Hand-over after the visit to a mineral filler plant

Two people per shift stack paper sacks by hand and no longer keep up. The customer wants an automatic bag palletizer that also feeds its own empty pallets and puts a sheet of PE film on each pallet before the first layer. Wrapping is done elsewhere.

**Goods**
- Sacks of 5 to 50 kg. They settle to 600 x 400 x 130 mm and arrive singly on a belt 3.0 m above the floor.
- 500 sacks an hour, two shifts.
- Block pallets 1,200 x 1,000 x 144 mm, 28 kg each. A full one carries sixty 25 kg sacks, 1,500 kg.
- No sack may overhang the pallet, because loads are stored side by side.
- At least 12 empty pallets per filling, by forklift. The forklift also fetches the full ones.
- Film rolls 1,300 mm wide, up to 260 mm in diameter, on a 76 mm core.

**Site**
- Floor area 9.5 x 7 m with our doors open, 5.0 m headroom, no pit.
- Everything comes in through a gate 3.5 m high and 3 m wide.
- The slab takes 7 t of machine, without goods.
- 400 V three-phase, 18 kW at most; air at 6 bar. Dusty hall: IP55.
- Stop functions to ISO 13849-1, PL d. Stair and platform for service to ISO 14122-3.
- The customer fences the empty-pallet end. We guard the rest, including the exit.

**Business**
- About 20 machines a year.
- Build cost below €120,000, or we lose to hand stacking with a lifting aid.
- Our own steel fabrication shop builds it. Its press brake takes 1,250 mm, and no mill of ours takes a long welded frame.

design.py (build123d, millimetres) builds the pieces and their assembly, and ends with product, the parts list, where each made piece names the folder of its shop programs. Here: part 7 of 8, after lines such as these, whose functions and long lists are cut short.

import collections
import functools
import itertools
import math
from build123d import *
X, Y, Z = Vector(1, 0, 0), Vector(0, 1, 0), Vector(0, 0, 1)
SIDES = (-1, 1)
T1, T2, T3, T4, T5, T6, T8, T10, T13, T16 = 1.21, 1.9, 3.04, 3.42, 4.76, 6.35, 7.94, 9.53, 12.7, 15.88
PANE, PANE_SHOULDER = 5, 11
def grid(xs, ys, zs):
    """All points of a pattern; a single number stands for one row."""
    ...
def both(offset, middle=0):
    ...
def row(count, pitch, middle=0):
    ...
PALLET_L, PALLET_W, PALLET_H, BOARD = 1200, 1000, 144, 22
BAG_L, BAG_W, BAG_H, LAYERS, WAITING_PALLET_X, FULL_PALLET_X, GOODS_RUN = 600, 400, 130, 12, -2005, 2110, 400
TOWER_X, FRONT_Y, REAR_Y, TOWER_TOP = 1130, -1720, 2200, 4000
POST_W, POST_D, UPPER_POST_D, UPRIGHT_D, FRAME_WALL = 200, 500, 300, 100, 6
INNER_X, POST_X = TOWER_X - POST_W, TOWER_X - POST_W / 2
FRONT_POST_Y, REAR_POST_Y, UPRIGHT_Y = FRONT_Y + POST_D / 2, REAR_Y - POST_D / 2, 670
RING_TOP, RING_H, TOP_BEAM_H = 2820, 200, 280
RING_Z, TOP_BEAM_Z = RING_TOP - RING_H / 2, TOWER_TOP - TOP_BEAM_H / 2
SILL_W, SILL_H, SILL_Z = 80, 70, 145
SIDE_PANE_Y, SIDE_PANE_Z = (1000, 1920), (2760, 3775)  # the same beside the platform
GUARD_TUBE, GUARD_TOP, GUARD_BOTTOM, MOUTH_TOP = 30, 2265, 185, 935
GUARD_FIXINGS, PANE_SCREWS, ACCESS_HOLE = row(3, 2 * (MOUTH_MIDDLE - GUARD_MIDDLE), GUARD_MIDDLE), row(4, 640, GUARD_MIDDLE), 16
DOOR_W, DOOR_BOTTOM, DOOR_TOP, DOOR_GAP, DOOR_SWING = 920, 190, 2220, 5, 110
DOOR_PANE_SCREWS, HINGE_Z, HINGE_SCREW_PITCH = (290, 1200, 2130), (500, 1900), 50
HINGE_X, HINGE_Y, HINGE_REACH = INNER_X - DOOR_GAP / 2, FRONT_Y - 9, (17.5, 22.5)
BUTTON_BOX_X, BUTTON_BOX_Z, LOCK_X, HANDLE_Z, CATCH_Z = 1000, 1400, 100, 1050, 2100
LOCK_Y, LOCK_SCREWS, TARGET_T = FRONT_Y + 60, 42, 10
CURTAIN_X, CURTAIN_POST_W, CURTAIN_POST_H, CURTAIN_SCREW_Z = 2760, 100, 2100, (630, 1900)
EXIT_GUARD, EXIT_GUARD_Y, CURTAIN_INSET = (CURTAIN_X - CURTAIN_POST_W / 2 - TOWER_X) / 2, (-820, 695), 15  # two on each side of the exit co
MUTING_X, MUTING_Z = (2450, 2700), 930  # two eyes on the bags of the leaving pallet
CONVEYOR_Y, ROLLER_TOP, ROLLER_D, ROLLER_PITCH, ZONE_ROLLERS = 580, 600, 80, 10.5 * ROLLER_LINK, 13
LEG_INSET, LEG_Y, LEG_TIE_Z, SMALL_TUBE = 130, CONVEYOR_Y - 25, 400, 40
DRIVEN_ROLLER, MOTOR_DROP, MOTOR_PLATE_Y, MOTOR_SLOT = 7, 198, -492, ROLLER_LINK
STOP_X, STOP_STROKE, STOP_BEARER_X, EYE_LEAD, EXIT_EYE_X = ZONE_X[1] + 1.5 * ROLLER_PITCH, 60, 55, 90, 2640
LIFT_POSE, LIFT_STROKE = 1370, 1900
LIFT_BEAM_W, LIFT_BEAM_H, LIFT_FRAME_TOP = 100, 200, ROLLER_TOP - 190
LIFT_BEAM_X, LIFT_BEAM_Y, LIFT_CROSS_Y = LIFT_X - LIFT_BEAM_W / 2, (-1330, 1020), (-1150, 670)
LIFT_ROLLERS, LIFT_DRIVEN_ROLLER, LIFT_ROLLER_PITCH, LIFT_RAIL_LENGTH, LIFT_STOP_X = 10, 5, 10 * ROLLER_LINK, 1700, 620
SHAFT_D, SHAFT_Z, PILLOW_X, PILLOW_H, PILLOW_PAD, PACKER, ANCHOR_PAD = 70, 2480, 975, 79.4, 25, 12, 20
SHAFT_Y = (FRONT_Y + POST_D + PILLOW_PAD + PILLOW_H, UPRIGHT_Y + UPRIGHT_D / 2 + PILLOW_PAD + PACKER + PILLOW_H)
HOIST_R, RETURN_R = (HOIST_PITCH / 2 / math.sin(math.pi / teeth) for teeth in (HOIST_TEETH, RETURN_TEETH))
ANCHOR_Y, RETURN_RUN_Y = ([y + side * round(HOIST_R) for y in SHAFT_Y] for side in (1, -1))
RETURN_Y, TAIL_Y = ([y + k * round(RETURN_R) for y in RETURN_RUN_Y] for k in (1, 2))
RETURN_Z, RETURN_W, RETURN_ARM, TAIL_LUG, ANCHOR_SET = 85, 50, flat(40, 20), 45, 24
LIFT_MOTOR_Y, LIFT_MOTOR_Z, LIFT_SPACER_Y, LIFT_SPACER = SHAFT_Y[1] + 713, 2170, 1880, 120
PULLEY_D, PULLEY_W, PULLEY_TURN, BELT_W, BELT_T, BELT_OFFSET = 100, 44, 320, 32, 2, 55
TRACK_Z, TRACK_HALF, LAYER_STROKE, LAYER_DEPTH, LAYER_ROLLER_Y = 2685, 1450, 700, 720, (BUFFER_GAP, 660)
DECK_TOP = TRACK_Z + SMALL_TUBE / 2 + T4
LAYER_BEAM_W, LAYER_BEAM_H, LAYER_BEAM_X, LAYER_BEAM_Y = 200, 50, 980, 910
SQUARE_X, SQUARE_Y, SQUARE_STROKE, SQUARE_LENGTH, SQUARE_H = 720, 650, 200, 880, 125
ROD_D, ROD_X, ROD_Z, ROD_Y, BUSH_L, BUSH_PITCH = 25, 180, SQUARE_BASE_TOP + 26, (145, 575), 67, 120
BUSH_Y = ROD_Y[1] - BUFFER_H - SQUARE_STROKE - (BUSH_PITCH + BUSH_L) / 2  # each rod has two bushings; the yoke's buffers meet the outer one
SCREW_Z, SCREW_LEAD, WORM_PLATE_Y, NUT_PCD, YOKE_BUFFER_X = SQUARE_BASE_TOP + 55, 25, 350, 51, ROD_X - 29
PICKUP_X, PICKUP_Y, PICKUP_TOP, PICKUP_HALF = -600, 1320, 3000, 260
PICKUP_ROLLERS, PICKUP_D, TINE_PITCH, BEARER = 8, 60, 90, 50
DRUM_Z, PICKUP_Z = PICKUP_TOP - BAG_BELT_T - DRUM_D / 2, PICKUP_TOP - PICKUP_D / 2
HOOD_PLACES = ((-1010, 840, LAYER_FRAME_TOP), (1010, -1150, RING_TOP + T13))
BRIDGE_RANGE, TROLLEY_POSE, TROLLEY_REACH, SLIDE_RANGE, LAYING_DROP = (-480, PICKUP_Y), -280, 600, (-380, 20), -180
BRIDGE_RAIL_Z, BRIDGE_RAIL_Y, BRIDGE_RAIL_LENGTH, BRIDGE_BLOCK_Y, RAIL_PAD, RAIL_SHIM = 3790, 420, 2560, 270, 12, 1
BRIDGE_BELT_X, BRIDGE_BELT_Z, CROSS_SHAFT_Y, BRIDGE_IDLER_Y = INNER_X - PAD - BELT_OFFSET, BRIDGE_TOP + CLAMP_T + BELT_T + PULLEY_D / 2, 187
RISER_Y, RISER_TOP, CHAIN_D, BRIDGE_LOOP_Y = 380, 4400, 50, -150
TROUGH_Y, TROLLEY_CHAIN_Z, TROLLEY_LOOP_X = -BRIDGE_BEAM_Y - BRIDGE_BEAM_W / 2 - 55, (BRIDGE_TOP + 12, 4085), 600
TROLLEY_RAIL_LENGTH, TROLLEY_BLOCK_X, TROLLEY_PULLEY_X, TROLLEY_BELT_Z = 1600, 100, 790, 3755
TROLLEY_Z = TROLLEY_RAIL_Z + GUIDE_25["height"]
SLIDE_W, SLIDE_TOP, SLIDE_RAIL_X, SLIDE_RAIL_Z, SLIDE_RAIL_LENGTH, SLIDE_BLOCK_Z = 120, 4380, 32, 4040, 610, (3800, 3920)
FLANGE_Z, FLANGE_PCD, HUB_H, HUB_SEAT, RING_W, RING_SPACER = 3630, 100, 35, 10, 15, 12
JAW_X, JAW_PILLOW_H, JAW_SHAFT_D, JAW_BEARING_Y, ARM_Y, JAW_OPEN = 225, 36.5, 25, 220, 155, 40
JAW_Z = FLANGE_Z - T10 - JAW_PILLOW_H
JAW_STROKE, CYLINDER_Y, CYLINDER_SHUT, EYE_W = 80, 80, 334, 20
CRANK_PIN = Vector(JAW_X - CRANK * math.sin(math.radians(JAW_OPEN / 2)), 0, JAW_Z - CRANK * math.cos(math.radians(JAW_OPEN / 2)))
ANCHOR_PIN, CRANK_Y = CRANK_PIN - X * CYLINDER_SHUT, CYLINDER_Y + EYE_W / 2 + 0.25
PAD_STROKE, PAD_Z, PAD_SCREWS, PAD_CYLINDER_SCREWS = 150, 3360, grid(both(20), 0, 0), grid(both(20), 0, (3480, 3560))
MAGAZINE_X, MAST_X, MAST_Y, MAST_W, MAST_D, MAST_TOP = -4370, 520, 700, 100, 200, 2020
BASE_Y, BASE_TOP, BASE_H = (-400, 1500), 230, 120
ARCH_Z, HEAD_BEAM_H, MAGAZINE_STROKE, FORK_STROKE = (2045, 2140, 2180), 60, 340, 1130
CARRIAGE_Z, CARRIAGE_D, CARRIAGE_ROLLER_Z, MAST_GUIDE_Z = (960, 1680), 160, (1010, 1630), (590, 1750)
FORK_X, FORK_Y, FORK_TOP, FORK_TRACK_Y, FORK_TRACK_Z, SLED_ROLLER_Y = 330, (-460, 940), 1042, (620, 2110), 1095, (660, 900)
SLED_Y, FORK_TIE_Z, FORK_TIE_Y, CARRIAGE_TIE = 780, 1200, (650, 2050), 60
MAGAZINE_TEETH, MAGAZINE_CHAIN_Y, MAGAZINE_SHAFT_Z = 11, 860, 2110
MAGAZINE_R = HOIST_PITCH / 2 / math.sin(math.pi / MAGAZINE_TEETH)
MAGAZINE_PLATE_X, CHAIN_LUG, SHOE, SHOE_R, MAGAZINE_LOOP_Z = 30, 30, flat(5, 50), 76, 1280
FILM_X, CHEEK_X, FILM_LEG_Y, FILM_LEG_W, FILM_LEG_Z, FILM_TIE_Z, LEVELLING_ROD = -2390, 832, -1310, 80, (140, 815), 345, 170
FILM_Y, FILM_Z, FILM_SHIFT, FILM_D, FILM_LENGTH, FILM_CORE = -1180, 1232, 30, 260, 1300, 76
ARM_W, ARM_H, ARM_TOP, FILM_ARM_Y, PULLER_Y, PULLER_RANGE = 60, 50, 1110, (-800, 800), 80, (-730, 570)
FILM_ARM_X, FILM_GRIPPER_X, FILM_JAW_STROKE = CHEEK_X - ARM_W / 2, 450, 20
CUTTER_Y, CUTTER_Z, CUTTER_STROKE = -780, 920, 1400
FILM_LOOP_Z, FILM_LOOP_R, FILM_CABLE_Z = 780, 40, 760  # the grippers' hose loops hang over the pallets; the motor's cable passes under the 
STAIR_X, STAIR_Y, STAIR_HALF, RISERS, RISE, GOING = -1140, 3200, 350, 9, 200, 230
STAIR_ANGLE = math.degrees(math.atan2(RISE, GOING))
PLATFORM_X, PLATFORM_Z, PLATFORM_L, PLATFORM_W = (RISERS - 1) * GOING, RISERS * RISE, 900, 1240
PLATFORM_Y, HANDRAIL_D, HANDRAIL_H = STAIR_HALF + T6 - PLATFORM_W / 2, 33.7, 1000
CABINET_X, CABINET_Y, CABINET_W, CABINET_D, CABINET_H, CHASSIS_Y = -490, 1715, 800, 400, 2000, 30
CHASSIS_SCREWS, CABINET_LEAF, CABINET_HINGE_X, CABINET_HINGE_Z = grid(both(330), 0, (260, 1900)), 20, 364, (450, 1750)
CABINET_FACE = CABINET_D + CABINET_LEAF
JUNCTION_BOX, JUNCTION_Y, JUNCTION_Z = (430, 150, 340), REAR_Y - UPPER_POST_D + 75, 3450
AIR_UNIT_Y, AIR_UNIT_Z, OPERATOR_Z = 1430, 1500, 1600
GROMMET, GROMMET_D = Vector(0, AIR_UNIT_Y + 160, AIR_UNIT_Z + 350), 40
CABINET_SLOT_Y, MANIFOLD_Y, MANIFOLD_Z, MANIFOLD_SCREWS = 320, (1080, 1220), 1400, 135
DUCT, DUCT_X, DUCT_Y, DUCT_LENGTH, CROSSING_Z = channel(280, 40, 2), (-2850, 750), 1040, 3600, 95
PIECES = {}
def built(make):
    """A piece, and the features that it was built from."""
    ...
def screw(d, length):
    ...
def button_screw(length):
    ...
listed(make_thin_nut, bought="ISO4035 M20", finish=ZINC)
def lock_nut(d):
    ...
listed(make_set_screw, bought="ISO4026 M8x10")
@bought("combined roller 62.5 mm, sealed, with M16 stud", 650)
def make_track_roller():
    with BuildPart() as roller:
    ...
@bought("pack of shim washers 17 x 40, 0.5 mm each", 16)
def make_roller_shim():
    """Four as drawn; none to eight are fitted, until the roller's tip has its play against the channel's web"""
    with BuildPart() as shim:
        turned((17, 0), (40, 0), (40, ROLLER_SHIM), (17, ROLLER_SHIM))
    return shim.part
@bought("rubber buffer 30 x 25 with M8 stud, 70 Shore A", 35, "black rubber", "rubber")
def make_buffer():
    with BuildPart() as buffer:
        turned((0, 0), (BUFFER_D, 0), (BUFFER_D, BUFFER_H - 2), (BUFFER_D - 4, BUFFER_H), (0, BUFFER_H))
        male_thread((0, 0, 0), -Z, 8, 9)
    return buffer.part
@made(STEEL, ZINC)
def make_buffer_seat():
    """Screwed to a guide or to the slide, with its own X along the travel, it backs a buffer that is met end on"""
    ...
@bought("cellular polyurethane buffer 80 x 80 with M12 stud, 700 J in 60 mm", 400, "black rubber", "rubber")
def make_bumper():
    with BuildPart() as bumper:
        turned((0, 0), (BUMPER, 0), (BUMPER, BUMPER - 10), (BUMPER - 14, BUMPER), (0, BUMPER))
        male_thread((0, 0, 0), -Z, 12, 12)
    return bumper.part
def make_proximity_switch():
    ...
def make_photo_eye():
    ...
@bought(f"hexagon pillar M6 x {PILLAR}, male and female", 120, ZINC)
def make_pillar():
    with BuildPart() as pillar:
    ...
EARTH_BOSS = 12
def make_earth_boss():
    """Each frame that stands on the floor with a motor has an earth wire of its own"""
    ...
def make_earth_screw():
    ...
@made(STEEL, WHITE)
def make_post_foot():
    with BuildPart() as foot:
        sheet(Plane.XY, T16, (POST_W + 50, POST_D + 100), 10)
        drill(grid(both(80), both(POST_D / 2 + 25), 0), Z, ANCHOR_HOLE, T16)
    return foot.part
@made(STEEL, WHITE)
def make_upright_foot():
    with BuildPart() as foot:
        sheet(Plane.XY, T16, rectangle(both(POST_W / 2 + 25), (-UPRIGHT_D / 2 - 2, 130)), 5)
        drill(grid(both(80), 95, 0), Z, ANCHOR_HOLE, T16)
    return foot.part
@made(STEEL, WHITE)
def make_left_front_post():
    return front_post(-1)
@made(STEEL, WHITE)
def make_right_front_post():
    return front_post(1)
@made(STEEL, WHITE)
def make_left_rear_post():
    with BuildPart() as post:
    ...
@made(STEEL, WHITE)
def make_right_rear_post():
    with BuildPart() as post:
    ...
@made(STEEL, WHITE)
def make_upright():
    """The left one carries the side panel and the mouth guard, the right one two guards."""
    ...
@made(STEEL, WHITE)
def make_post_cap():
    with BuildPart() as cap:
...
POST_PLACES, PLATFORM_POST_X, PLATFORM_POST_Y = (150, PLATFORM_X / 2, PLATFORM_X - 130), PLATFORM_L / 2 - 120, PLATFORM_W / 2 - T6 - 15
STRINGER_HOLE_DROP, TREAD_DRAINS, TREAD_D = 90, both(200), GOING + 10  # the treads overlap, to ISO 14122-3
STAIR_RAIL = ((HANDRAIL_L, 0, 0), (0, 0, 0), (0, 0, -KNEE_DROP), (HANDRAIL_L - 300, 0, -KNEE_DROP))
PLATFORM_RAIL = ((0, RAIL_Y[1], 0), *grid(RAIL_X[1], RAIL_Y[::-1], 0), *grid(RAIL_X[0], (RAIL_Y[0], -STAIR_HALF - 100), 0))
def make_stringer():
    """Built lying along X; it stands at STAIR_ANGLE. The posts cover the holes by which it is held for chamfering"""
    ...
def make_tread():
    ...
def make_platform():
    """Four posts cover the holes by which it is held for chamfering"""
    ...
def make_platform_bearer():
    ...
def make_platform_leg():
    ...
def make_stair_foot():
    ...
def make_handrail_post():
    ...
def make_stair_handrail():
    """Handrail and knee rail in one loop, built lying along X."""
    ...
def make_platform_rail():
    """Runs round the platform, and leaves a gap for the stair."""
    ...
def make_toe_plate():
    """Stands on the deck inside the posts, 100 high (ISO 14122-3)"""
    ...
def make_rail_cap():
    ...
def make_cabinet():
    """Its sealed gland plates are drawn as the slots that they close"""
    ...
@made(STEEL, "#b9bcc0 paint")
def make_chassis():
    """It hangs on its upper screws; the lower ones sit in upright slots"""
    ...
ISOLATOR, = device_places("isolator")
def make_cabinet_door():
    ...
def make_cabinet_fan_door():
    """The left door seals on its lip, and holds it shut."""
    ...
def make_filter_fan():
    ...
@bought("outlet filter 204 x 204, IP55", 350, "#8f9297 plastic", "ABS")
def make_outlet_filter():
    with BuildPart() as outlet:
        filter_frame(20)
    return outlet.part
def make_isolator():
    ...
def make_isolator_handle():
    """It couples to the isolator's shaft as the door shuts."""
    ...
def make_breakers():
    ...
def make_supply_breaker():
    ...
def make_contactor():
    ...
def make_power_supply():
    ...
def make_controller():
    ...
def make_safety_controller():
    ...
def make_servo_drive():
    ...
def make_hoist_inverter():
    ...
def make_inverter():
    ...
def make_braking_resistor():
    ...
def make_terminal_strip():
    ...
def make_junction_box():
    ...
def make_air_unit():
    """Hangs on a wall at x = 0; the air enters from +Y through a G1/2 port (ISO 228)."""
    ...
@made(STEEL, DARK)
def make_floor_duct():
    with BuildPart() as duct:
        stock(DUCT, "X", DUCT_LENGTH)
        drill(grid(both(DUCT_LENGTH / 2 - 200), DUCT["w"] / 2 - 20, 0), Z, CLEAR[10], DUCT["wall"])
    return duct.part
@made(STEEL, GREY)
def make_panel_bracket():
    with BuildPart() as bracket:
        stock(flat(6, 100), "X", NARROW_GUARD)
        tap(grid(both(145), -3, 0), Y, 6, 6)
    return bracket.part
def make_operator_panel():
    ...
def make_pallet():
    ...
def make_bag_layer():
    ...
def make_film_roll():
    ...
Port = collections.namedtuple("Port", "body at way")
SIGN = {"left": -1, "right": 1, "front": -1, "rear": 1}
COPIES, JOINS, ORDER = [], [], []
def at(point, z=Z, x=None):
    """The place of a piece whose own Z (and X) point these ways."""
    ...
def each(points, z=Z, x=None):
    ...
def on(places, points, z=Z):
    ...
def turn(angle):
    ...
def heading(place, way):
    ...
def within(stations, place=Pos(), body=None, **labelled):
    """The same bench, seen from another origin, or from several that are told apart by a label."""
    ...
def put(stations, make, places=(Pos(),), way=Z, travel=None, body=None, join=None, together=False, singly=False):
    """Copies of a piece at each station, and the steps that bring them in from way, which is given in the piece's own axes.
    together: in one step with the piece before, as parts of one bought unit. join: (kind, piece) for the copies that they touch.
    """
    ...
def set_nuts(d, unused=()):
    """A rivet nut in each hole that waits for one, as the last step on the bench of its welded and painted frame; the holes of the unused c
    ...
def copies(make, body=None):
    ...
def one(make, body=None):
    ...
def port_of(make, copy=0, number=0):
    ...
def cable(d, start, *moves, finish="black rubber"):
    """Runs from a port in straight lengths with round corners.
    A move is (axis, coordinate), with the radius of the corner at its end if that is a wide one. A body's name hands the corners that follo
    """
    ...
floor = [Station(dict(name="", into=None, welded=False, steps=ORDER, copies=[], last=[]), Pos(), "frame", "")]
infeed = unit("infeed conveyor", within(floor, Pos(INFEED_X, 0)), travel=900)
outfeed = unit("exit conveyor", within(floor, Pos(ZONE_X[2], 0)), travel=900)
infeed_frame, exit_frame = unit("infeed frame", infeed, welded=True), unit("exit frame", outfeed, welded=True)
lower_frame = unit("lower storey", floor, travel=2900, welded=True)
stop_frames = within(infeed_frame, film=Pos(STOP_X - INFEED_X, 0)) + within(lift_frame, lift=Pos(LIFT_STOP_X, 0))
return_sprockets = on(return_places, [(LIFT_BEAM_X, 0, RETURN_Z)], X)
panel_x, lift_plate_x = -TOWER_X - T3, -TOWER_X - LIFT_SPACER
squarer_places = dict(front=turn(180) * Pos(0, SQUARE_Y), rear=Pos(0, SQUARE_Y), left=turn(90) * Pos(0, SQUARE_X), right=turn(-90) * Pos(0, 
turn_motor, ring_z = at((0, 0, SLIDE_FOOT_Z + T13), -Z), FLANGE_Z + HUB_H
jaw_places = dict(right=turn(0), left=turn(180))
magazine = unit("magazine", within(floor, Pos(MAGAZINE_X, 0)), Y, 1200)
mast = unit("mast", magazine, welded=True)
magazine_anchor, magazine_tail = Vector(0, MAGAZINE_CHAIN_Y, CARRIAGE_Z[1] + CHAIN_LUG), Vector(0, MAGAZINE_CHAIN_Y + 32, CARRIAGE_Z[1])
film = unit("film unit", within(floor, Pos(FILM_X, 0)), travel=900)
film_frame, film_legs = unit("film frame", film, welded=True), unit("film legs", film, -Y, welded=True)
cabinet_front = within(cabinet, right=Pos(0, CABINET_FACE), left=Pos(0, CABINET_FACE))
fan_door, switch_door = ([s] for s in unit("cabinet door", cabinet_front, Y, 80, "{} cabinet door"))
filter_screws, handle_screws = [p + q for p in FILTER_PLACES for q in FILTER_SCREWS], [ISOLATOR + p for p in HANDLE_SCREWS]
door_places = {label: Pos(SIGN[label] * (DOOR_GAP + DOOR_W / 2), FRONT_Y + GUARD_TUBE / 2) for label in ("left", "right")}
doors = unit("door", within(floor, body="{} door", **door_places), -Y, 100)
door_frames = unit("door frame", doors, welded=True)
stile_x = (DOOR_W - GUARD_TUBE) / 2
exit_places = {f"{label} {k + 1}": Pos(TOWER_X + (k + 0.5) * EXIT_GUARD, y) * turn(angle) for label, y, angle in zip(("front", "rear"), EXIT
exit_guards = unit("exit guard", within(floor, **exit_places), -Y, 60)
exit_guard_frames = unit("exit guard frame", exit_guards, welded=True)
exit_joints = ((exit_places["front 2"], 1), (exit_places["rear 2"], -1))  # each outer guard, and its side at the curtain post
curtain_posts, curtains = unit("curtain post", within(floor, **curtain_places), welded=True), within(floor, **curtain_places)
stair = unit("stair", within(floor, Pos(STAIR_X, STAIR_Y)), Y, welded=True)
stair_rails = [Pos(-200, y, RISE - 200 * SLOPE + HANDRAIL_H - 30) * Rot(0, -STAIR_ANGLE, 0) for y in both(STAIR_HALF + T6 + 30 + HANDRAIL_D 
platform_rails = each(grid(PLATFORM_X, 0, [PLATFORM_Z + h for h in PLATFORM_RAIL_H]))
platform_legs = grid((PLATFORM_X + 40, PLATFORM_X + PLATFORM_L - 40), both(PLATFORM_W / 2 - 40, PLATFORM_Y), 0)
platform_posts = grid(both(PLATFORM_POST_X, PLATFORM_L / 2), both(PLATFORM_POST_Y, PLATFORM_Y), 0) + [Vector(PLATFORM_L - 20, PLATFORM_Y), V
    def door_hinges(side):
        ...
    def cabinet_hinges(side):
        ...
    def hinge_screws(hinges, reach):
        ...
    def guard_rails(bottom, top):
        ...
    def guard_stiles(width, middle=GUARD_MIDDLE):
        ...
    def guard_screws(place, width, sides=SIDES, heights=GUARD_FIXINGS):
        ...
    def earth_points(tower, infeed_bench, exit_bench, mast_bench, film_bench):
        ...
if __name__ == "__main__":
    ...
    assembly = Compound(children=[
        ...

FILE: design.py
        *put(fan_door, button_screw(20), each([p + Y * 5 for p in filter_screws], Y)),  # Button screw M6x20
        *put(fan_door, lock_nut(6), each([p - Y * T2 for p in filter_screws], -Y)),  # Lock nut M6
        *put(switch_door, make_cabinet_door),  # Cabinet door
        *put(switch_door, make_isolator_handle, [Pos(ISOLATOR)], Y),  # Isolator handle
        *put(switch_door, button_screw(20), each([p + Y * 5 for p in handle_screws], Y)),  # Button screw M6x20
        *put(switch_door, lock_nut(6), each([p - Y * T2 for p in handle_screws], -Y)),  # Lock nut M6
        *put(fan_door + switch_door, make_door_hinge_leaf, cabinet_hinges, -Y),  # Door hinge leaf
        *put(fan_door + switch_door, make_post_hinge_leaf, cabinet_hinges, body="frame", together=True),  # Post hinge leaf
        *put(fan_door + switch_door, button_screw(12), hinge_screws(cabinet_hinges, -HINGE_REACH[0])),  # Button screw M6x12
        *put(cabinet_front, button_screw(12), hinge_screws(cabinet_hinges, HINGE_REACH[1])),  # Button screw M6x12
        *put(floor, make_air_unit, [Pos(panel_x, AIR_UNIT_Y, AIR_UNIT_Z)], -X),  # Air unit
        *put(floor, screw(6, 16), each([p + X * (panel_x - 5) for p in PANEL_FITTINGS[2:]], -X)),  # Screw M6x16
        *put(floor, lock_nut(6), each([p - X * TOWER_X for p in PANEL_FITTINGS[2:]], X)),  # Lock nut M6

        *put(door_frames, make_hinge_stile, lambda side: [Pos(side * stile_x, 0)]),  # Hinge stile
        *put(door_frames, make_door_rail, lambda side: [guard_rails(DOOR_BOTTOM, DOOR_TOP)[0] * Rot(0, 90 - 90 * side, 0)], Y),  # Door rail
        *put(door_frames, make_door_rail, guard_rails(DOOR_BOTTOM, DOOR_TOP)[1:], Y),  # Door rail
        *put(door_frames, make_handle_stile, lambda side: [Pos(-side * stile_x, 0)], Y),  # Handle stile
        *put(door_frames, make_door_brace, lambda side: [Pos(0, -GUARD_TUBE / 2 - 2, (DOOR_BOTTOM + DOOR_TOP) / 2) * Rot(0, side * BRACE.get_angle(Z), 0)], -Y),  # Door brace
        *put(doors, make_door_pane, [Pos(0, GUARD_TUBE / 2)], Y),  # Door pane
        *put(doors, make_pane_screw, each(pane_screws(DOOR_W, DOOR_PANE_SCREWS, GUARD_TUBE / 2 + PANE), Y)),  # Pane screw
        *put(doors, make_lock_target, lambda side: [Pos(side * TARGET_X, GUARD_TUBE / 2, DOOR_BOTTOM + GUARD_TUBE / 2)], Y),  # Lock target
        *put(doors, screw(6, 25), lambda side: each(grid(both(LOCK_SCREWS, side * TARGET_X), GUARD_TUBE / 2 + TARGET_T, DOOR_BOTTOM + GUARD_TUBE / 2), Y)),  # Screw M6x25

        *put(doors, make_door_handle, lambda side: [Pos(-side * stile_x, -GUARD_TUBE / 2, HANDLE_Z)], -Y),  # Door handle
        *put(doors, make_door_catch, lambda side: [Pos(-side * stile_x, -GUARD_TUBE / 2, CATCH_Z)], -Y),  # Door catch
        *put(doors, button_screw(20), lambda side: each(grid(-side * stile_x, -GUARD_TUBE / 2 - 5, both(75, HANDLE_Z) + both(55, CATCH_Z)), -Y)),  # Button screw M6x20
        *put(doors, make_door_hinge_leaf, door_hinges, -Y),  # Door hinge leaf
        *put(doors, make_post_hinge_leaf, door_hinges, body="frame", together=True),  # Post hinge leaf
        *put(doors, button_screw(20), hinge_screws(door_hinges, -HINGE_REACH[0])),  # Button screw M6x20
        *put(within(floor, **door_places), button_screw(12), hinge_screws(door_hinges, HINGE_REACH[1])),  # Button screw M6x12
        *put(floor, make_guard_lock, each(grid(both(LOCK_X), LOCK_Y, SILL_Z + SILL_H / 2)), Y),  # Guard lock
        *put(floor, screw(6, 20), each(lock_screws(LOCK_Y, SILL_Z + SILL_H / 2 + 5)), travel=100, singly=True),  # Screw M6x20
        *put(floor, make_button_box, each(grid(both(BUTTON_BOX_X), FRONT_Y, BUTTON_BOX_Z)), -Y),  # Button box
        *put(floor, button_screw(12), each(grid(both(BUTTON_BOX_X), FRONT_Y - 5, both(90, BUTTON_BOX_Z)), -Y)),  # Button screw M6x12
        *put(curtain_posts, make_curtain_foot),  # Curtain foot
        *put(curtain_posts, make_curtain_post),  # Curtain post
        *put(curtain_posts[:1], make_lane_plate, [Pos(30, 0)], Y),  # Lane plate
        *put(curtains, make_light_curtain, [Pos(0, 40)], Y),  # Light curtain
        *put(curtains, screw(6, 20), each(grid(0, 45, CURTAIN_SCREW_Z), Y)),  # Screw M6x20
        *put(floor, make_photo_eye, each(grid(MUTING_X, LEG_Y + 3, MUTING_Z), Y)),  # Photo eye
        *put(exit_guard_frames, make_guard_stile, guard_stiles(EXIT_GUARD)),  # Guard stile
        *put(exit_guard_frames, make_exit_guard_rail, guard_rails(GUARD_BOTTOM, GUARD_TOP), Y),  # Exit guard rail
        *put(exit_guards, make_exit_pane, [Pos(0, GUARD_TUBE / 2)], Y),  # Exit pane
        *put(exit_guards, make_pane_screw, each(pane_screws(EXIT_GUARD, PANE_SCREWS, GUARD_TUBE / 2 + PANE), Y)),  # Pane screw
        *put(floor, screw(6, 16), [p for label in ("front 1", "rear 1") for p in guard_screws(exit_places[label], EXIT_GUARD)], travel=50),  # Screw M6x16
        *put(floor, screw(6, 16), [p for place, side in exit_joints for p in guard_screws(place, EXIT_GUARD, [side])], travel=50),  # Screw M6x16
        *put(floor, lock_nut(6), [p for place, side in exit_joints for p in guard_screws(place, EXIT_GUARD, [-side])], travel=40, singly=True),  # Lock nut M6

        *put(stair, make_stair_foot, [at((85, side * (STAIR_HALF + T6 / 2), 0), Z, X * side) for side in SIDES]),  # Stair foot
        *put(stair, make_stringer, [Pos(0, y) * Rot(0, -STAIR_ANGLE, 0) for y in both(STAIR_HALF + T6 / 2)]),  # Stringer
        *put(stair, make_tread, [at((k * GOING + TREAD_D / 2, 0, (k + 1) * RISE), -Z, Y) for k in range(RISERS - 1)], -Z, 100),  # Tread
        *put(stair, make_platform, [at((PLATFORM_X + PLATFORM_L / 2, PLATFORM_Y, PLATFORM_Z), -Z, Y)], -Z),  # Platform
        *put(stair, make_platform_bearer, each(grid(PLATFORM_X + PLATFORM_L / 2, row(3, PLATFORM_W / 2 - 40, PLATFORM_Y), PLATFORM_Z - T5 - 25)), -Z, 90),  # Platform bearer
        *put(stair, make_platform_leg, each(platform_legs), -Z),  # Platform leg
        *put(stair, make_leg_foot, each(platform_legs), -Z),  # Leg foot
        *put(stair, make_handrail_post, [at((x, side * (STAIR_HALF + T6 + 15), RISE + x * SLOPE), Z, X * side) for side in SIDES for x in POST_PLACES], Y),  # Handrail post
        *put(stair, make_handrail_post, each([p + Vector(PLATFORM_X, 0, PLATFORM_Z + 110) for p in platform_posts])),  # Handrail post
        *put(stair, make_toe_plate, [Pos(PLATFORM_X, 0, PLATFORM_Z)]),  # Toe plate
        *put(stair, make_stair_handrail, stair_rails),  # Stair handrail
        *put(stair, make_platform_rail, platform_rails),  # Platform rail
        *put(stair, make_rail_cap, on(stair_rails, STAIR_RAIL[::3], X), singly=True),  # Rail cap
        *put(stair, make_rail_cap, on(platform_rails, PLATFORM_RAIL[:1], -X) + on(platform_rails, PLATFORM_RAIL[-1:], Y), singly=True),  # Rail cap

        *put(earth_points(lower_frame, infeed_frame, exit_frame, mast, film_frame), make_earth_boss),  # Earth boss
        *put(earth_points(floor, infeed, outfeed, magazine, film), make_earth_screw, [Pos(0, 0, EARTH_BOSS)]),  # Earth screw
        *set_nuts(6, copies(make_sill)[1:] + copies(make_door_rail)[len(doors):]),  # Rivet nut M6
        *set_nuts(8, copies(make_conveyor_bearer)[:-len(stop_frames)]),  # Rivet nut M8
        *set_nuts(10),  # Rivet nut M10

        *put(floor, make_film_roll, [at((FILM_X + FILM_SHIFT, FILM_Y, FILM_Z), X, Z)], X),  # Film roll
        *put(floor, make_pallet, [Pos(WAITING_PALLET_X, 0, ROLLER_TOP)], travel=120, body="waiting pallet"),  # Pallet
        *put(floor, make_pallet, [Pos(-2, 0, ROLLER_TOP + LIFT_POSE)], travel=30, body="lift"),  # Pallet
        *put(floor, make_pallet, [Pos(MAGAZINE_X, 0, FORK_TOP + BOARD - PALLET_H)], -Y, 1100, "next pallet"),  # Pallet
        *put(floor, make_pallet, [Pos(MAGAZINE_X, 0, FORK_TOP + BOARD + k * PALLET_H) for k in range(3)], body="pallet stock", join=("rests", make_pallet), singly=True),  # Pallet
        *put(floor, make_pallet, [Pos(FULL_PALLET_X, 0, ROLLER_TOP)], travel=30),  # Pallet
        *put(floor, make_bag_layer, [Pos(FULL_PALLET_X, 0, ROLLER_TOP + PALLET_H)], join=("rests", make_pallet)),  # Bag layer
        *put(floor, make_bag_layer, [Pos(FULL_PALLET_X, 0, ROLLER_TOP + PALLET_H + k * BAG_H) * turn(180 * k) for k in range(1, LAYERS)], join=("rests", make_bag_layer), singly=True),  # Bag layer
    ])
    JOINS.append([one(make_cross_shaft), one(make_bridge_motor_shaft), "clamp"])

    def hinge(name, on, point, axis, **more):
        return {"name": name, "type": "hinge", "on": on, "moves": name, "at": list(point), "axis": list(axis), **more}

    def slide_joint(name, on, point, axis, travel, **more):
        return {"name": name, "type": "slide", "on": on, "moves": name, "at": list(point), "axis": list(axis), "range": list(travel), **more}

    def origin(make, body=None):
        return next(c.place.position for c in COPIES if c.make is make and body in (None, c.body))

    def wheel(name, on, make, axis, **more):
        return hinge(name, on, origin(make, name), axis, **more)

    def belted(follows, follower, drive, driver, belt):
        return {"follows": follows, "drive": drive, "between": [one(follower, follows), one(driver, drive)], "belt": belt}

    def drive(joint, fixed, moving, rated, peak, speed, brake=False):
        return {"joint": joint, "by": [fixed, moving], "rated": rated, "peak": peak, "speed": speed, "brake": brake}

    def goods(name, make, axis, travel, **after):
        return slide_joint(name, "frame", origin(make, name), axis, travel, loose=True, **after)

    def jaws_at(angle):
        return {f"{label} jaw": angle for label in jaw_places}

    def film_jaws(lift):
        return {f"{label} film jaw": lift for label in ("left", "right")}

    def squared(part):
        return {f"{label} squaring plate": part * (p.position.length - (PALLET_W if label in ("front", "rear") else PALLET_L) / 2 - 5) for label, p in squarer_places.items()}

    def threads(make):
        return [{"male": f["kind"] == "stud", "d": f["d"], "pitch": f["pitch"], "from": list(f["at"]), "to": list(f["at"] + f["way"] * f["depth"])}
                for f in built(make)[1] if f.get("pitch")]

    zone_counts = dict(magazine=ZONE_ROLLERS, film=ZONE_ROLLERS, exit=ZONE_ROLLERS, lift=LIFT_ROLLERS)
    driven = {zone: f"{zone} roller {1 + (LIFT_DRIVEN_ROLLER if zone == 'lift' else DRIVEN_ROLLER)}" for zone in zone_counts}
    carrier = {zone: "lift" if zone == "lift" else "frame" for zone in zone_counts}
    roller_chains = dict(zip(zone_counts, copies(make_zone_chain) + copies(make_lift_roller_chain)))
    head_point, belt_ratio = Vector(TROLLEY_POSE, 0, 0), 360 / PULLEY_TURN
    set_down, layer_drop = ROLLER_TOP + PALLET_H - BOARD - FORK_TOP, ROLLER_TOP + LIFT_STROKE + PALLET_H - DECK_TOP
    jaw_sides = {label: Pos(head_point) * place for label, place in jaw_places.items()}

    def hoist_chain(body, anchor, tail, side, *turns):
        """From its anchor up over the first (centre, radius), down and under the second, and up to its tail lug."""
        wrap = [["frame", list(centre + spoke * radius), list((X * side).cross(spoke))] for k, (centre, radius) in enumerate(turns)
                for spoke in ((Y * side).rotate(Axis.X, side * (angle + 180 * k)) for angle in range(0, 181, 30))]
        return {"d": 24, "finish": "blackened steel", "through": [[body, list(anchor + Z * (ANCHOR_SET + ANCHOR_TOP)), list(Z)], *wrap, [body, list(tail - Z * TAIL_LUG), list(Z)]]}

    hoist_chains = [hoist_chain("lift", Vector(x, ANCHOR_Y[k], LIFT_FRAME_TOP + LIFT_POSE + ANCHOR_PAD), Vector(x, TAIL_Y[k], LIFT_FRAME_TOP + LIFT_POSE - LIFT_BEAM_H), 1,
                                (Vector(x, SHAFT_Y[k], SHAFT_Z), HOIST_R + 10), (Vector(x, RETURN_Y[k], RETURN_Z), RETURN_R + 10)) for k in (0, 1) for x in both(LIFT_BEAM_X)]
    loop_r = (MAGAZINE_SHAFT_Y + MAGAZINE_R + 10 - magazine_tail.Y) / 2  # the magazine's return run hangs in a free loop
    hoist_chains += [hoist_chain("magazine carriage", magazine_anchor + X * MAGAZINE_X, magazine_tail + X * MAGAZINE_X, -1,
                                 (Vector(MAGAZINE_X, MAGAZINE_SHAFT_Y, MAGAZINE_SHAFT_Z), MAGAZINE_R + 10), (Vector(MAGAZINE_X, magazine_tail.Y + loop_r, MAGAZINE_LOOP_Z), loop_r))]

    # Cable ways, each as the moves from where a cable joins it to the port at its end
    POWER, SERVO, SIGNAL, HOSE = 11, 13, 5, 8
    slot_y, riser_y, bay_y, ring_edge = CABINET_Y + CABINET_SLOT_Y, JUNCTION_Y, LAYER_BEAM_Y + LAYER_BEAM_W / 2 + 22, TOWER_X - 25
    trough_z, chain_top = TROLLEY_CHAIN_Z
    duct_lanes, chain_lanes, slide_lanes = itertools.cycle(row(30, 8, DUCT_Y - 15)), itertools.cycle(row(9, 9)), iter(row(6, 9))
    left_lanes, right_lanes, lift_lanes = (itertools.cycle([(x, RING_TOP + z) for z in (10, 22, 34) for x in (-10, 2, 14)]) for _ in range(3))
    used = collections.Counter()

    def free(make, copy=0):
        used[make, copy] += 1
        return port_of(make, copy, used[make, copy] - 1)

    def hose(start, *moves):
        return cable(HOSE, start, *moves, finish="#22262c plastic")

    def in_cabinet(end):
        return (Y, slot_y), (Z, end.at.Z), (Y, end.at.Y)

    def link(d, start, end):
        over = [(Z, max(start.at.Z, end.at.Z) + 5 * d)] if abs(start.at.Z - end.at.Z) < 4 * d else []
        return cable(d, start, (Y, slot_y - 15), *over, (X, end.at.X), (Z, end.at.Z), (Y, end.at.Y))

    def from_above(end):
        return (Y, riser_y), (X, end.at.X), (Z, CABINET_H + 120), *in_cabinet(end)

    def along_duct(x):
        return "frame", (Z, CROSSING_Z), (Y, next(duct_lanes)), (Z, 10), (X, x), (Z, CROSSING_Z)

    def from_below(end):
        return *along_duct(end.at.X), *in_cabinet(end)

    def under(end):
        return (X, end.at.X), (Y, end.at.Y), (Z, end.at.Z)

    def to_panel(make):
        end = free(make)
        return *along_duct(end.at.X), (Z, 300), *under(end)

    def rear_bay(end):
        return (Z, RING_TOP - 50), *from_above(end)

    def left_ring():
        x, z = next(left_lanes)
        return (X, -ring_edge - x), (Z, z), (Y, bay_y), (X, 60 - INNER_X)

    def right_ring(y):
        x, z = next(right_lanes)
        return (X, ring_edge + x), (Z, z), (Y, y)

    def from_right_ring(end):
        return *right_ring(REAR_Y - POST_D - 50), (X, INNER_X - 40), (Z, RING_Z), *from_above(end)

    def to_right_hood():
        end = free(make_field_module, 1)
        return (X, TOWER_X + 15), (Z, RING_TOP + 70), *right_ring(end.at.Y + 200), (Z, end.at.Z), (X, end.at.X), (Y, end.at.Y)

    def to_left_hood():
        end = free(make_valve_terminal, 1)
        x, z = next(left_lanes)
        return (Z, RING_TOP - 50), (X, 60 - INNER_X), (Y, bay_y), (Z, z), (X, -ring_edge - x), (Y, end.at.Y - 200), (Z, end.at.Z), (X, end.at.X), (Y, end.at.Y)

    def bridge_chain(lane):
        radius = (RISER_TOP + T6 - TOWER_TOP) / 2
        return (X, lane - POST_X), (Y, BRIDGE_LOOP_Y, radius), (Z, TOWER_TOP + CHAIN_D / 2 + 1, radius), "frame", (Y, riser_y)

    def from_bridge(lane):
        return (Y, TROUGH_Y + lane), (X, lane / 3 - TROLLEY_PULLEY_X), (Z, trough_z + 55), (Y, RISER_Y + lane), (Z, RISER_TOP + T6 + CHAIN_D / 2 + 1), *bridge_chain(lane)

    def trolley_chain():
        radius = (chain_top - trough_z) / 2
        return (X, TROLLEY_POSE + TROLLEY_LOOP_X, radius), (Z, trough_z, radius), "bridge"

    def from_trolley():
        lane = next(chain_lanes)
        return "trolley", (Z, chain_top), (Y, TROUGH_Y + lane), *trolley_chain(), *from_bridge(lane)

    def to_junction(number):
        end = port_of(make_junction_box, 0, 4 + number)
        return (Y, end.at.Y), (X, end.at.X), (Z, end.at.Z)

    def from_gripper(side, x):
        """Up through a window of the gripper's plate, in a slack turn round the hub, up the slide's rear face, and in a free loop to the trolley."""
        lane, slack = next(slide_lanes), 165
        first_half = [(X, TROLLEY_POSE - slack, 90), (Y, -slack, 120)] if side > 0 else []
        return ((X, TROLLEY_POSE + x), (Y, side * 185), (Z, FLANGE_Z + 35 + lane), *first_half, (X, TROLLEY_POSE + slack, 120), "slide", (Y, slack, 120), (X, TROLLEY_POSE - 35 + lane, 80),
                (Y, SLIDE_W / 2 + 16), (Z, SLIDE_TOP + 70, 60), (Y, -200, 60), *from_trolley(), (X, JUNCTION_BOX[0] + 30 - INNER_X))

    def from_lift():
        """Along the carriage's rear beam, then in a hanging loop to the side panel; the loop clears the floor with the carriage down."""
        x, z = next(lift_lanes)
        return ((Z, LIFT_POSE + LIFT_FRAME_TOP + 15 + z - RING_TOP), (Y, LIFT_CROSS_Y[1] + x), (X, 45 - LIFT_BEAM_X), (Y, LIFT_BEAM_Y[1] + 60 + x), "frame",
                (Z, LIFT_POSE / 2 + 75, 100), (X, 90 - TOWER_X, 100), (Z, MANIFOLD_Z - 280))

    def from_squarer(label):
        place = squarer_places[label]
        across, outward = heading(place, X), heading(place, Y)
        return (Z, SCREW_Z + 120), (across, 300)

    def from_post(side):
        """From the front of the tower, along the floor."""
        return (X, side * (INNER_X - 190)), (Z, CROSSING_Z), *from_below(free(make_terminal_strip))

    def from_film_arm(side):
        """Along an arm of the film unit, and down its rear leg."""
        return (X, FILM_X + side * (FILM_ARM_X - ARM_W / 2 - 12)), (Z, ARM_TOP - ARM_H - 12), (Y, FILM_ARM_Y[1] + 12)

    def from_puller(side):
        """Along the puller's bar, then in a hanging loop that meets the film arm at the middle of the stroke."""
        middle = port_of(make_film_gripper).at.Y + 3.5 * HOSE + sum(PULLER_RANGE) / 2
        return ((Z, PULLER_Z + 6), (X, FILM_X + side * (CHEEK_X + 30)), (Z, FILM_LOOP_Z, FILM_LOOP_R), "frame", (Y, middle, FILM_LOOP_R),
                (Z, ARM_TOP - ARM_H - 12), *from_film_arm(side))

    def earth_wire(start, *moves):
        return cable(6, start, *moves, finish="green plastic")

    def onto_earth_bar():
        end = free(make_terminal_strip)
        return (Y, slot_y), (X, end.at.X), (Z, end.at.Z), (Y, end.at.Y)

    def from_cabinet_door(side):
        """To the hinge's side, where it crosses to the chassis in a slack bend."""
        return (X, CABINET_X + side * (CABINET_HINGE_X - 50)), "frame", *onto_earth_bar()

    def from_fork_cylinder(lane):
        return (Y, FORK_TIE_Y[1] - 100 - lane), (Z, FORK_TIE_Z + 20), (X, MAGAZINE_X + MAST_X + 70 + lane), (Y, DUCT_Y + 200)

    def daisy_chain(*ports):
        return [link(SIGNAL, a, b) for a, b in zip(ports, ports[1:])]

    upper_inverters, lower_inverters = ([port_of(make_inverter, k, n) for k in range(first, 12, 2)] for first, n in ((0, 1), (1, 2)))
    servos, inverters = [(make_servo_drive, k) for k in range(4)], [(make_inverter, k) for k in (*range(10, -1, -2), *range(1, 12, 2))]
    drive_groups = (servos[:2], servos[2:], inverters[:4], inverters[4:8], inverters[8:])

    def drive_ports(small, hoist):
        return *(port_of(*driver, small) for driver in servos), port_of(make_hoist_inverter, 0, hoist), *(port_of(*driver, small) for driver in inverters)

    air_inlet, mains, coil = port_of(make_air_unit), free(make_isolator), Vector(panel_x - 110, AIR_UNIT_Y - 40, AIR_UNIT_Z - 40)
    gripper_cylinders = ((make_jaw_cylinder, 0, 1, -40), (make_jaw_cylinder, 1, -1, 40), (make_pad_cylinder, 0, -1, -10))
    cables = [
        # In the cabinet
        cable(20, mains, (Y, slot_y), (Z, CROSSING_Z), (Y, CABINET_Y - 90), (X, CABINET_X + CABINET_W / 2 + 100), (Z, 11), (Y, REAR_Y + 100)),
        link(16, port_of(make_isolator, 0, 5), port_of(make_contactor, 0, 0)),
        link(16, port_of(make_contactor, 0, 5), port_of(make_contactor, 1, 0)),
        link(16, port_of(make_contactor, 1, 5), port_of(make_breakers, 0, 1)),
        *[link(8, port_of(make_breakers, 0, 2 * k), port_of(*driver, 3)) for k, group in enumerate(drive_groups) for driver in group],
        link(12, port_of(make_breakers, 0, 10), port_of(make_hoist_inverter, 0, 7)),
        link(12, port_of(make_isolator, 0, 3), port_of(make_supply_breaker, 0, 1)),
        link(8, free(make_supply_breaker), free(make_power_supply)),
        *[link(SIGNAL, free(make_power_supply), free(make)) for make in (make_controller, make_safety_controller, make_terminal_strip, make_terminal_strip)],
        *[link(SIGNAL, free(make_safety_controller), end) for end in (port_of(make_contactor, 0, 2), port_of(make_contactor, 1, 2), free(make_terminal_strip))],
        link(SIGNAL, free(make_controller), free(make_terminal_strip)),
        *daisy_chain(free(make_controller), *drive_ports(0, 4)),  # fieldbus
        *daisy_chain(free(make_safety_controller), *drive_ports(4, 5)),  # safe torque off, two channels
        *daisy_chain(free(make_terminal_strip), *(port_of(*driver, 2) for driver in servos[:3])),  # 24 V for the brakes of bridge, trolley and slide
        *[link(8, port_of(*a, 5), port_of(*b, 5)) for a, b in zip(servos, servos[1:])],  # common DC link
        link(8, port_of(*servos[0], 5), free(make_braking_resistor, 0)),
        link(8, port_of(make_hoist_inverter, 0, 2), free(make_braking_resistor, 1)),
        *[link(8, port_of(make_inverter, inverter, 5), free(make_braking_resistor, k)) for k, inverter in enumerate((0, 9), 2)],
        cable(SIGNAL, port_of(make_filter_fan), *from_cabinet_door(1)),
        # Earth
        earth_wire(port_of(make_isolator, 0, 2), *onto_earth_bar()),  # the supply cable's earth core, unswitched
        earth_wire(port_of(make_cabinet), *onto_earth_bar()),
        *[earth_wire(port_of(make), *from_cabinet_door(side)) for make, side in zip((make_cabinet_door, make_cabinet_fan_door), SIDES)],
        *[earth_wire(port_of(make_earth_screw, k), *from_below(free(make_terminal_strip))) for k in (0, 1, 3, 4)],
        earth_wire(port_of(make_earth_screw, 2), (Z, CROSSING_Z), (X, DUCT_X[1] + DUCT_LENGTH / 2 - 300), *from_below(free(make_terminal_strip))),
        # Gantry and gripper
        *[cable(SERVO, port_of(make_junction_box, 0, k), (Z, RING_TOP + 200), *from_above(port_of(make_servo_drive, k, 1))) for k in range(4)],
        cable(SERVO, port_of(make_bridge_motor), *to_junction(0)),
        cable(SERVO, port_of(make_trolley_motor, 0, 1), (Z, TROLLEY_Z + 20), (Y, TROUGH_Y), (Z, trough_z), (X, 0), *from_bridge(0), *to_junction(1)),
        cable(SERVO, port_of(make_slide_motor, 0, 1), *from_trolley(), *to_junction(2)),
        cable(SERVO, port_of(make_turn_motor), (Z, SLIDE_TOP + 70, 60), (Y, -200, 60), *from_trolley(), *to_junction(3)),
        *[hose(port_of(make, k), *from_gripper(side, x), *to_left_hood()) for make, k, side, x in gripper_cylinders],
        *[cable(SIGNAL, port_of(make, k, 1), *from_gripper(side, x - 15), *rear_bay(free(make_terminal_strip))) for make, k, side, x in gripper_cylinders],
        *[cable(CHAIN_D, Port("bridge", Vector(lane - POST_X, RISER_Y + 30, RISER_TOP + T6 + CHAIN_D / 2 + 1), -Y), *bridge_chain(lane)[:-1], (Y, CROSS_SHAFT_Y - 80), finish="black plastic")
          for lane in both(CHAIN_D / 2)],
        *[cable(CHAIN_D, Port("trolley", Vector(TROLLEY_POSE - 30, TROUGH_Y + lane, chain_top), X), *trolley_chain(), (X, 200 - INNER_X), finish="black plastic") for lane in both(CHAIN_D / 2 - 2)],
        # Layer unit
        cable(POWER, port_of(make_layer_motor), (Y, -LAYER_BEAM_Y + 100), *from_right_ring(upper_inverters[0])),
        cable(POWER, port_of(make_squaring_motor, 0), *from_squarer("front"), (Z, RING_TOP + 30), *left_ring(), *rear_bay(upper_inverters[1])),
        cable(POWER, port_of(make_squaring_motor, 1), *from_squarer("rear"), *rear_bay(upper_inverters[2])),
        cable(POWER, port_of(make_squaring_motor, 2), *from_squarer("left"), *left_ring(), *rear_bay(upper_inverters[3])),
        cable(POWER, port_of(make_squaring_motor, 3), *from_squarer("right"), *from_right_ring(upper_inverters[4])),
        cable(6, port_of(make_drum_motor_axle), (Z, RING_TOP + BEARER + 8), (X, 60 - INNER_X), (Y, PICKUP_Y), *rear_bay(upper_inverters[5])),
        cable(SIGNAL, port_of(make_motor_roller_axle), (Z, RING_TOP + BEARER + 8), (Y, PICKUP_Y), *rear_bay(free(make_terminal_strip))),
        cable(SIGNAL, port_of(make_photo_eye, 5), *rear_bay(free(make_terminal_strip))),
        cable(SIGNAL, port_of(make_proximity_switch, 2), *to_right_hood()),
        cable(SIGNAL, port_of(make_proximity_switch, 3), (Y, SIDE_PANE_Y[0] - 15), *to_right_hood()),
        cable(SIGNAL, port_of(make_photo_eye, 4), (Z, RING_TOP - RING_H - 20), *to_right_hood()),
        cable(7, free(make_field_module, 1), (Y, HOOD_PLACES[1][1] + 320), *from_right_ring(free(make_controller))),
        cable(7, free(make_valve_terminal, 1), (Y, HOOD_PLACES[0][1] - 320), *left_ring(), *rear_bay(free(make_controller))),
        # Lift
        *[cable(d, port_of(make_lift_motor, 0, n), (X, panel_x - 470), (Z, LIFT_MOTOR_Z - 260), (X, panel_x - 40), (Z, MANIFOLD_Z - 400), (Y, AIR_UNIT_Y + 30 * n), (Z, 10), (X, 150 - INNER_X),
                (Z, CROSSING_Z), (X, end.at.X), *in_cabinet(end)) for n, (d, end) in enumerate(((16, port_of(make_hoist_inverter, 0, 0)), (7, port_of(make_hoist_inverter, 0, 6))))],
        cable(POWER, port_of(make_conveyor_motor, 3), (X, 250), *from_lift(), (Y, REAR_Y - POST_D - 90), (Z, CROSSING_Z), (X, lower_inverters[3].at.X), *in_cabinet(lower_inverters[3])),
        hose(port_of(make_stop_cylinder, 1), *from_lift(), *under(free(make_valve_terminal))),
        cable(SIGNAL, port_of(make_photo_eye, 3), *from_lift(), *under(free(make_field_module))),
        *[cable(SIGNAL, port_of(make_proximity_switch, k), (X, INNER_X - 60), (Y, UPRIGHT_Y + 130), *to_panel(make_field_module)) for k in (0, 1)],
        # Conveyors, magazine and film unit
        *[cable(POWER, port_of(make_conveyor_motor, k), *from_below(lower_inverters[k])) for k in range(3)],
        *[cable(SIGNAL, port_of(make_photo_eye, k), *to_panel(make_field_module)) for k in range(3)],
        hose(port_of(make_stop_cylinder), *to_panel(make_valve_terminal)),
        cable(POWER, port_of(make_magazine_motor), (X, MAGAZINE_X + MAST_X), (Y, MAST_Y + MAST_D / 2 + 12), (Z, BASE_TOP + 60), (X, MAGAZINE_X + MAST_X + 70), *from_below(lower_inverters[4])),
        *[cable(SIGNAL, port_of(make_proximity_switch, k), (Y, MAST_Y + MAST_D / 2 + 30), (X, MAGAZINE_X + MAST_X + 70), *to_panel(make_field_module)) for k in (4, 5, 6)],
        hose(port_of(make_fork_cylinder), *from_fork_cylinder(0), *to_panel(make_valve_terminal)),
        cable(SIGNAL, port_of(make_fork_cylinder, 0, 1), *from_fork_cylinder(12), *to_panel(make_field_module)),
        cable(POWER, port_of(make_film_motor), (Z, FILM_CABLE_Z), (Y, CUTTER_Y + 140), *from_film_arm(1), *from_below(lower_inverters[5])),
        *[hose(port_of(make_puller_cylinder, k), (Y, FILM_ARM_Y[1] + 12), *to_panel(make_valve_terminal)) for k in (0, 1)],

        hose(port_of(make_cutter_cylinder), (Z, CUTTER_Z - 70), (Y, CUTTER_Y + 140), *from_film_arm(1), *to_panel(make_valve_terminal)),
        cable(SIGNAL, port_of(make_puller_cylinder, 0, 1), (Y, FILM_ARM_Y[1] + 24), *to_panel(make_field_module)),
        cable(SIGNAL, port_of(make_cutter_cylinder, 0, 1), (Z, CUTTER_Z - 70), (Y, CUTTER_Y + 140), *from_film_arm(1), *to_panel(make_field_module)),
        *[hose(port_of(make_film_gripper, k), *from_puller(side), *to_panel(make_valve_terminal)) for k, side in enumerate(SIDES)],
        # Stop circuit and operator panel
        cable(SIGNAL, port_of(make_stop_button), (Z, CUTTER_Z - 70), (Y, CUTTER_Y + 140), *from_film_arm(-1), *from_below(free(make_terminal_strip))),
        *[cable(SIGNAL, port_of(make_guard_lock, k), *from_post(side)) for k, side in enumerate(SIDES)],
        *[cable(SIGNAL, port_of(make_button_box, k), (Z, BUTTON_BOX_Z - 130), (Y, FRONT_Y - 4), (Z, CROSSING_Z), *from_post(side)) for k, side in enumerate(SIDES)],
        *[cable(SIGNAL, port_of(make_light_curtain, k), (Z, CROSSING_Z), (X, DUCT_X[1] + DUCT_LENGTH / 2 - 100), *from_below(free(make_terminal_strip))) for k in (0, 1)],
        *[cable(SIGNAL, port_of(make_photo_eye, k), (Z, CROSSING_Z), (X, DUCT_X[1] + DUCT_LENGTH / 2 - 200), *from_below(free(make_terminal_strip))) for k in (6, 7)],
        cable(SIGNAL, port_of(make_operator_panel, 0, 1), (Z, CROSSING_Z), *from_below(free(make_terminal_strip))),  # its emergency stop, two channels
        cable(7, port_of(make_operator_panel), (Z, CROSSING_Z), *from_below(free(make_controller))),
        *[cable(7, free(make), (Z, 300), *from_below(free(make_controller))) for make in (make_valve_terminal, make_field_module)],
        # Air: the supply hose hangs in a coil on the service unit
        cable(14, air_inlet, *[move for k in range(2) for move in ((X, coil.X - 16 * k), (Z, coil.Z - 130, 130), (Y, coil.Y - 130, 130), (Z, coil.Z + 130, 130), (Y, coil.Y + 130, 130))], (Z, 8), (Y, REAR_Y + 40)),
        hose(port_of(make_air_unit, 0, 1), (Z, GROMMET.Z), (Y, GROMMET.Y + 8), (X, 110 - TOWER_X), (Z, MANIFOLD_Z - 220), *under(free(make_valve_terminal))),
        hose(port_of(make_air_unit, 0, 2), (Z, GROMMET.Z), (Y, GROMMET.Y - 8), (X, 60 - INNER_X), *to_left_hood()),
        cable(SIGNAL, port_of(make_air_unit, 0, 3), (Z, GROMMET.Z + 10), (Y, GROMMET.Y), (X, 130 - TOWER_X), (Z, MANIFOLD_Z - 220), *under(free(make_field_module))),
        cable(SIGNAL, port_of(make_air_unit, 0, 4), (Z, GROMMET.Z - 10), (Y, GROMMET.Y), (X, 150 - TOWER_X), *from_below(free(make_safety_controller))),
    ]

    product = {
        "name": "Bag palletizer with overhead gripper",
        "yearly": 20,

        "pieces": {make.piece: {**PIECES[make.piece], **({"threads": threads(make)} if threads(make) else {})} for make in dict.fromkeys(c.make for c in COPIES)},
        "bodies": {body: [c.name for c in COPIES if c.body == body] for body in dict.fromkeys(c.body for c in COPIES)},
        "joins": JOINS,
        "joints": [
            slide_joint("bridge", "frame", (0, 0, BRIDGE_RAIL_Z), Y, BRIDGE_RANGE),
            slide_joint("trolley", "bridge", head_point + Z * TROLLEY_Z, X, both(TROLLEY_REACH, -TROLLEY_POSE)),
            slide_joint("slide", "trolley", head_point + Z * SLIDE_RAIL_Z, Z, SLIDE_RANGE),
            hinge("gripper", "slide", head_point + Z * ring_z, Z, range=[-180, 180]),
            *[hinge(f"{label} jaw", "gripper", (p * Pos(JAW_X, 0, JAW_Z)).position, heading(p, -Y), range=[0, JAW_OPEN]) for label, p in jaw_sides.items()],
            *[hinge(f"{label} jaw cylinder", "gripper", (p * Pos(ANCHOR_PIN + Y * CYLINDER_Y)).position, heading(p, Y)) for label, p in jaw_sides.items()],
            *[slide_joint(f"{label} jaw rod", f"{label} jaw cylinder", (p * Pos(ANCHOR_PIN + Y * CYLINDER_Y)).position, heading(p, X), (0, JAW_STROKE)) for label, p in jaw_sides.items()],
            slide_joint("pad", "gripper", head_point + Z * PAD_Z, -Z, (0, PAD_STROKE)),
            wheel("cross shaft", "frame", make_cross_shaft, X),
            wheel("trolley pulley", "bridge", make_keyed_pulley, Y),
            wheel("pinion", "trolley", make_pinion, Y),
            wheel("left idler", "frame", make_idler, X),
            wheel("right idler", "frame", make_idler, X),
            wheel("trolley idler", "bridge", make_idler, Y),
            slide_joint("rear layer plate", "frame", (0, LAYER_DEPTH / 2, TRACK_Z), Y, (0, LAYER_STROKE)),
            slide_joint("front layer plate", "frame", (0, -LAYER_DEPTH / 2, TRACK_Z), -Y, (0, LAYER_STROKE)),
            wheel("layer pulley", "frame", make_keyed_pulley, Z),
            wheel("layer idler", "frame", make_idler, Z),
            *[slide_joint(f"{label} squaring plate", "frame", (p * Pos(0, BUSH_Y, ROD_Z)).position, heading(p, -Y), (0, SQUARE_STROKE)) for label, p in squarer_places.items()],
            *[wheel(f"{label} squaring screw", "frame", make_ball_screw, heading(p, Y)) for label, p in squarer_places.items()],
            slide_joint("lift", "frame", (0, 0, LIFT_FRAME_TOP + LIFT_POSE), Z, (-LIFT_POSE, LIFT_STROKE - LIFT_POSE)),
            wheel("rear lift shaft", "frame", make_rear_lift_shaft, X),
            wheel("front lift shaft", "frame", make_front_lift_shaft, X),
            wheel("lift motor", "frame", make_lift_motor_shaft, X),
            *[wheel(f"return sprocket {n + 1}", "frame", make_return_sprocket, X) for n in range(len(return_sprockets))],
            slide_joint("magazine carriage", "frame", (MAGAZINE_X, MAST_Y, CARRIAGE_ROLLER_Z[0]), Z, (-MAGAZINE_STROKE, 0)),
            wheel("magazine sprocket", "frame", make_magazine_sprocket, -X),
            slide_joint("forks", "magazine carriage", (MAGAZINE_X, SLED_Y, FORK_TRACK_Z), Y, (0, FORK_STROKE)),
            wheel("nip roller", "frame", make_nip_shaft, -X),
            wheel("pressure roller", "frame", make_pressure_roller, X),
            *[wheel(f"cradle roller {n}", "frame", make_cradle_roller, X) for n in (1, 2)],
            slide_joint("puller", "frame", (FILM_X, PULLER_Y, PULLER_Z), Y, PULLER_RANGE),
            *[slide_joint(f"{label} film jaw", "puller", origin(make_film_jaw, f"{label} film jaw") + Z * FILM_JAW_Z, Z, (0, FILM_JAW_STROKE)) for label in ("left", "right")],
            slide_joint("cutter", "frame", (FILM_X, CUTTER_Y, CUTTER_TOP), X, (0, CUTTER_STROKE)),
            *[wheel(f"{zone} roller {n + 1}", carrier[zone], make_pallet_roller, Y) for zone, count in zone_counts.items() for n in range(count)],
            *[wheel(f"{zone} conveyor motor", carrier[zone], make_motor_sprocket, Y) for zone in zone_counts],
            *[slide_joint(f"{zone} stop", carrier[zone], origin(make_stop_rod, f"{zone} stop"), Z, (0, STOP_STROKE)) for zone in ("film", "lift")],
            wheel("bag belt", "frame", make_drum_motor_shell, Y),
            wheel("tail drum", "frame", make_tail_drum, Y),
            *[hinge(f"pickup roller {n}", "frame", (x, PICKUP_Y, PICKUP_Z), Y) for n, x in enumerate(PICKUP_ROLLER_X)],
            # Swung by hand; shut, the tower's doors are held by their magnetic latches, the cabinet's by its lock
            *[hinge(f"{label} door", "frame", (SIGN[label] * HINGE_X, HINGE_Y, HINGE_Z[0]), Z * SIGN[label], range=[0, DOOR_SWING], holds_by="hand") for label in door_places],
            *[hinge(f"{label} cabinet door", "frame", (CABINET_X + SIGN[label] * CABINET_HINGE_X, CABINET_Y + CABINET_FACE + 9, CABINET_HINGE_Z[0]), -Z * SIGN[label],
                    range=[0, DOOR_SWING], holds_by="hand", **first) for label, first in (("left", {}), ("right", {"after": {"left cabinet door": DOOR_SWING}}))],
            # The goods have no guides. They lie on rollers, forks or plates, which carry them
            goods("waiting pallet", make_pallet, -X, (0, GOODS_RUN)),
            goods("next pallet", make_pallet, Z, (set_down, GOODS_RUN), after={"forks": FORK_STROKE, "pallet stock": GOODS_RUN}),
            goods("pallet stock", make_pallet, Z, (set_down, GOODS_RUN), after={"forks": FORK_STROKE, "next pallet": set_down}),
            goods("layer", make_bag_layer, Z, (layer_drop + LIFT_POSE - LIFT_STROKE, 0), after={"rear layer plate": LAYER_STROKE}),
        ],
        "loops": [{"between": [f"{label} jaw rod", f"{label} jaw"], "at": list((p * Pos(CRANK_PIN + Y * CYLINDER_Y)).position), "axis": list(Y)} for label, p in jaw_sides.items()],
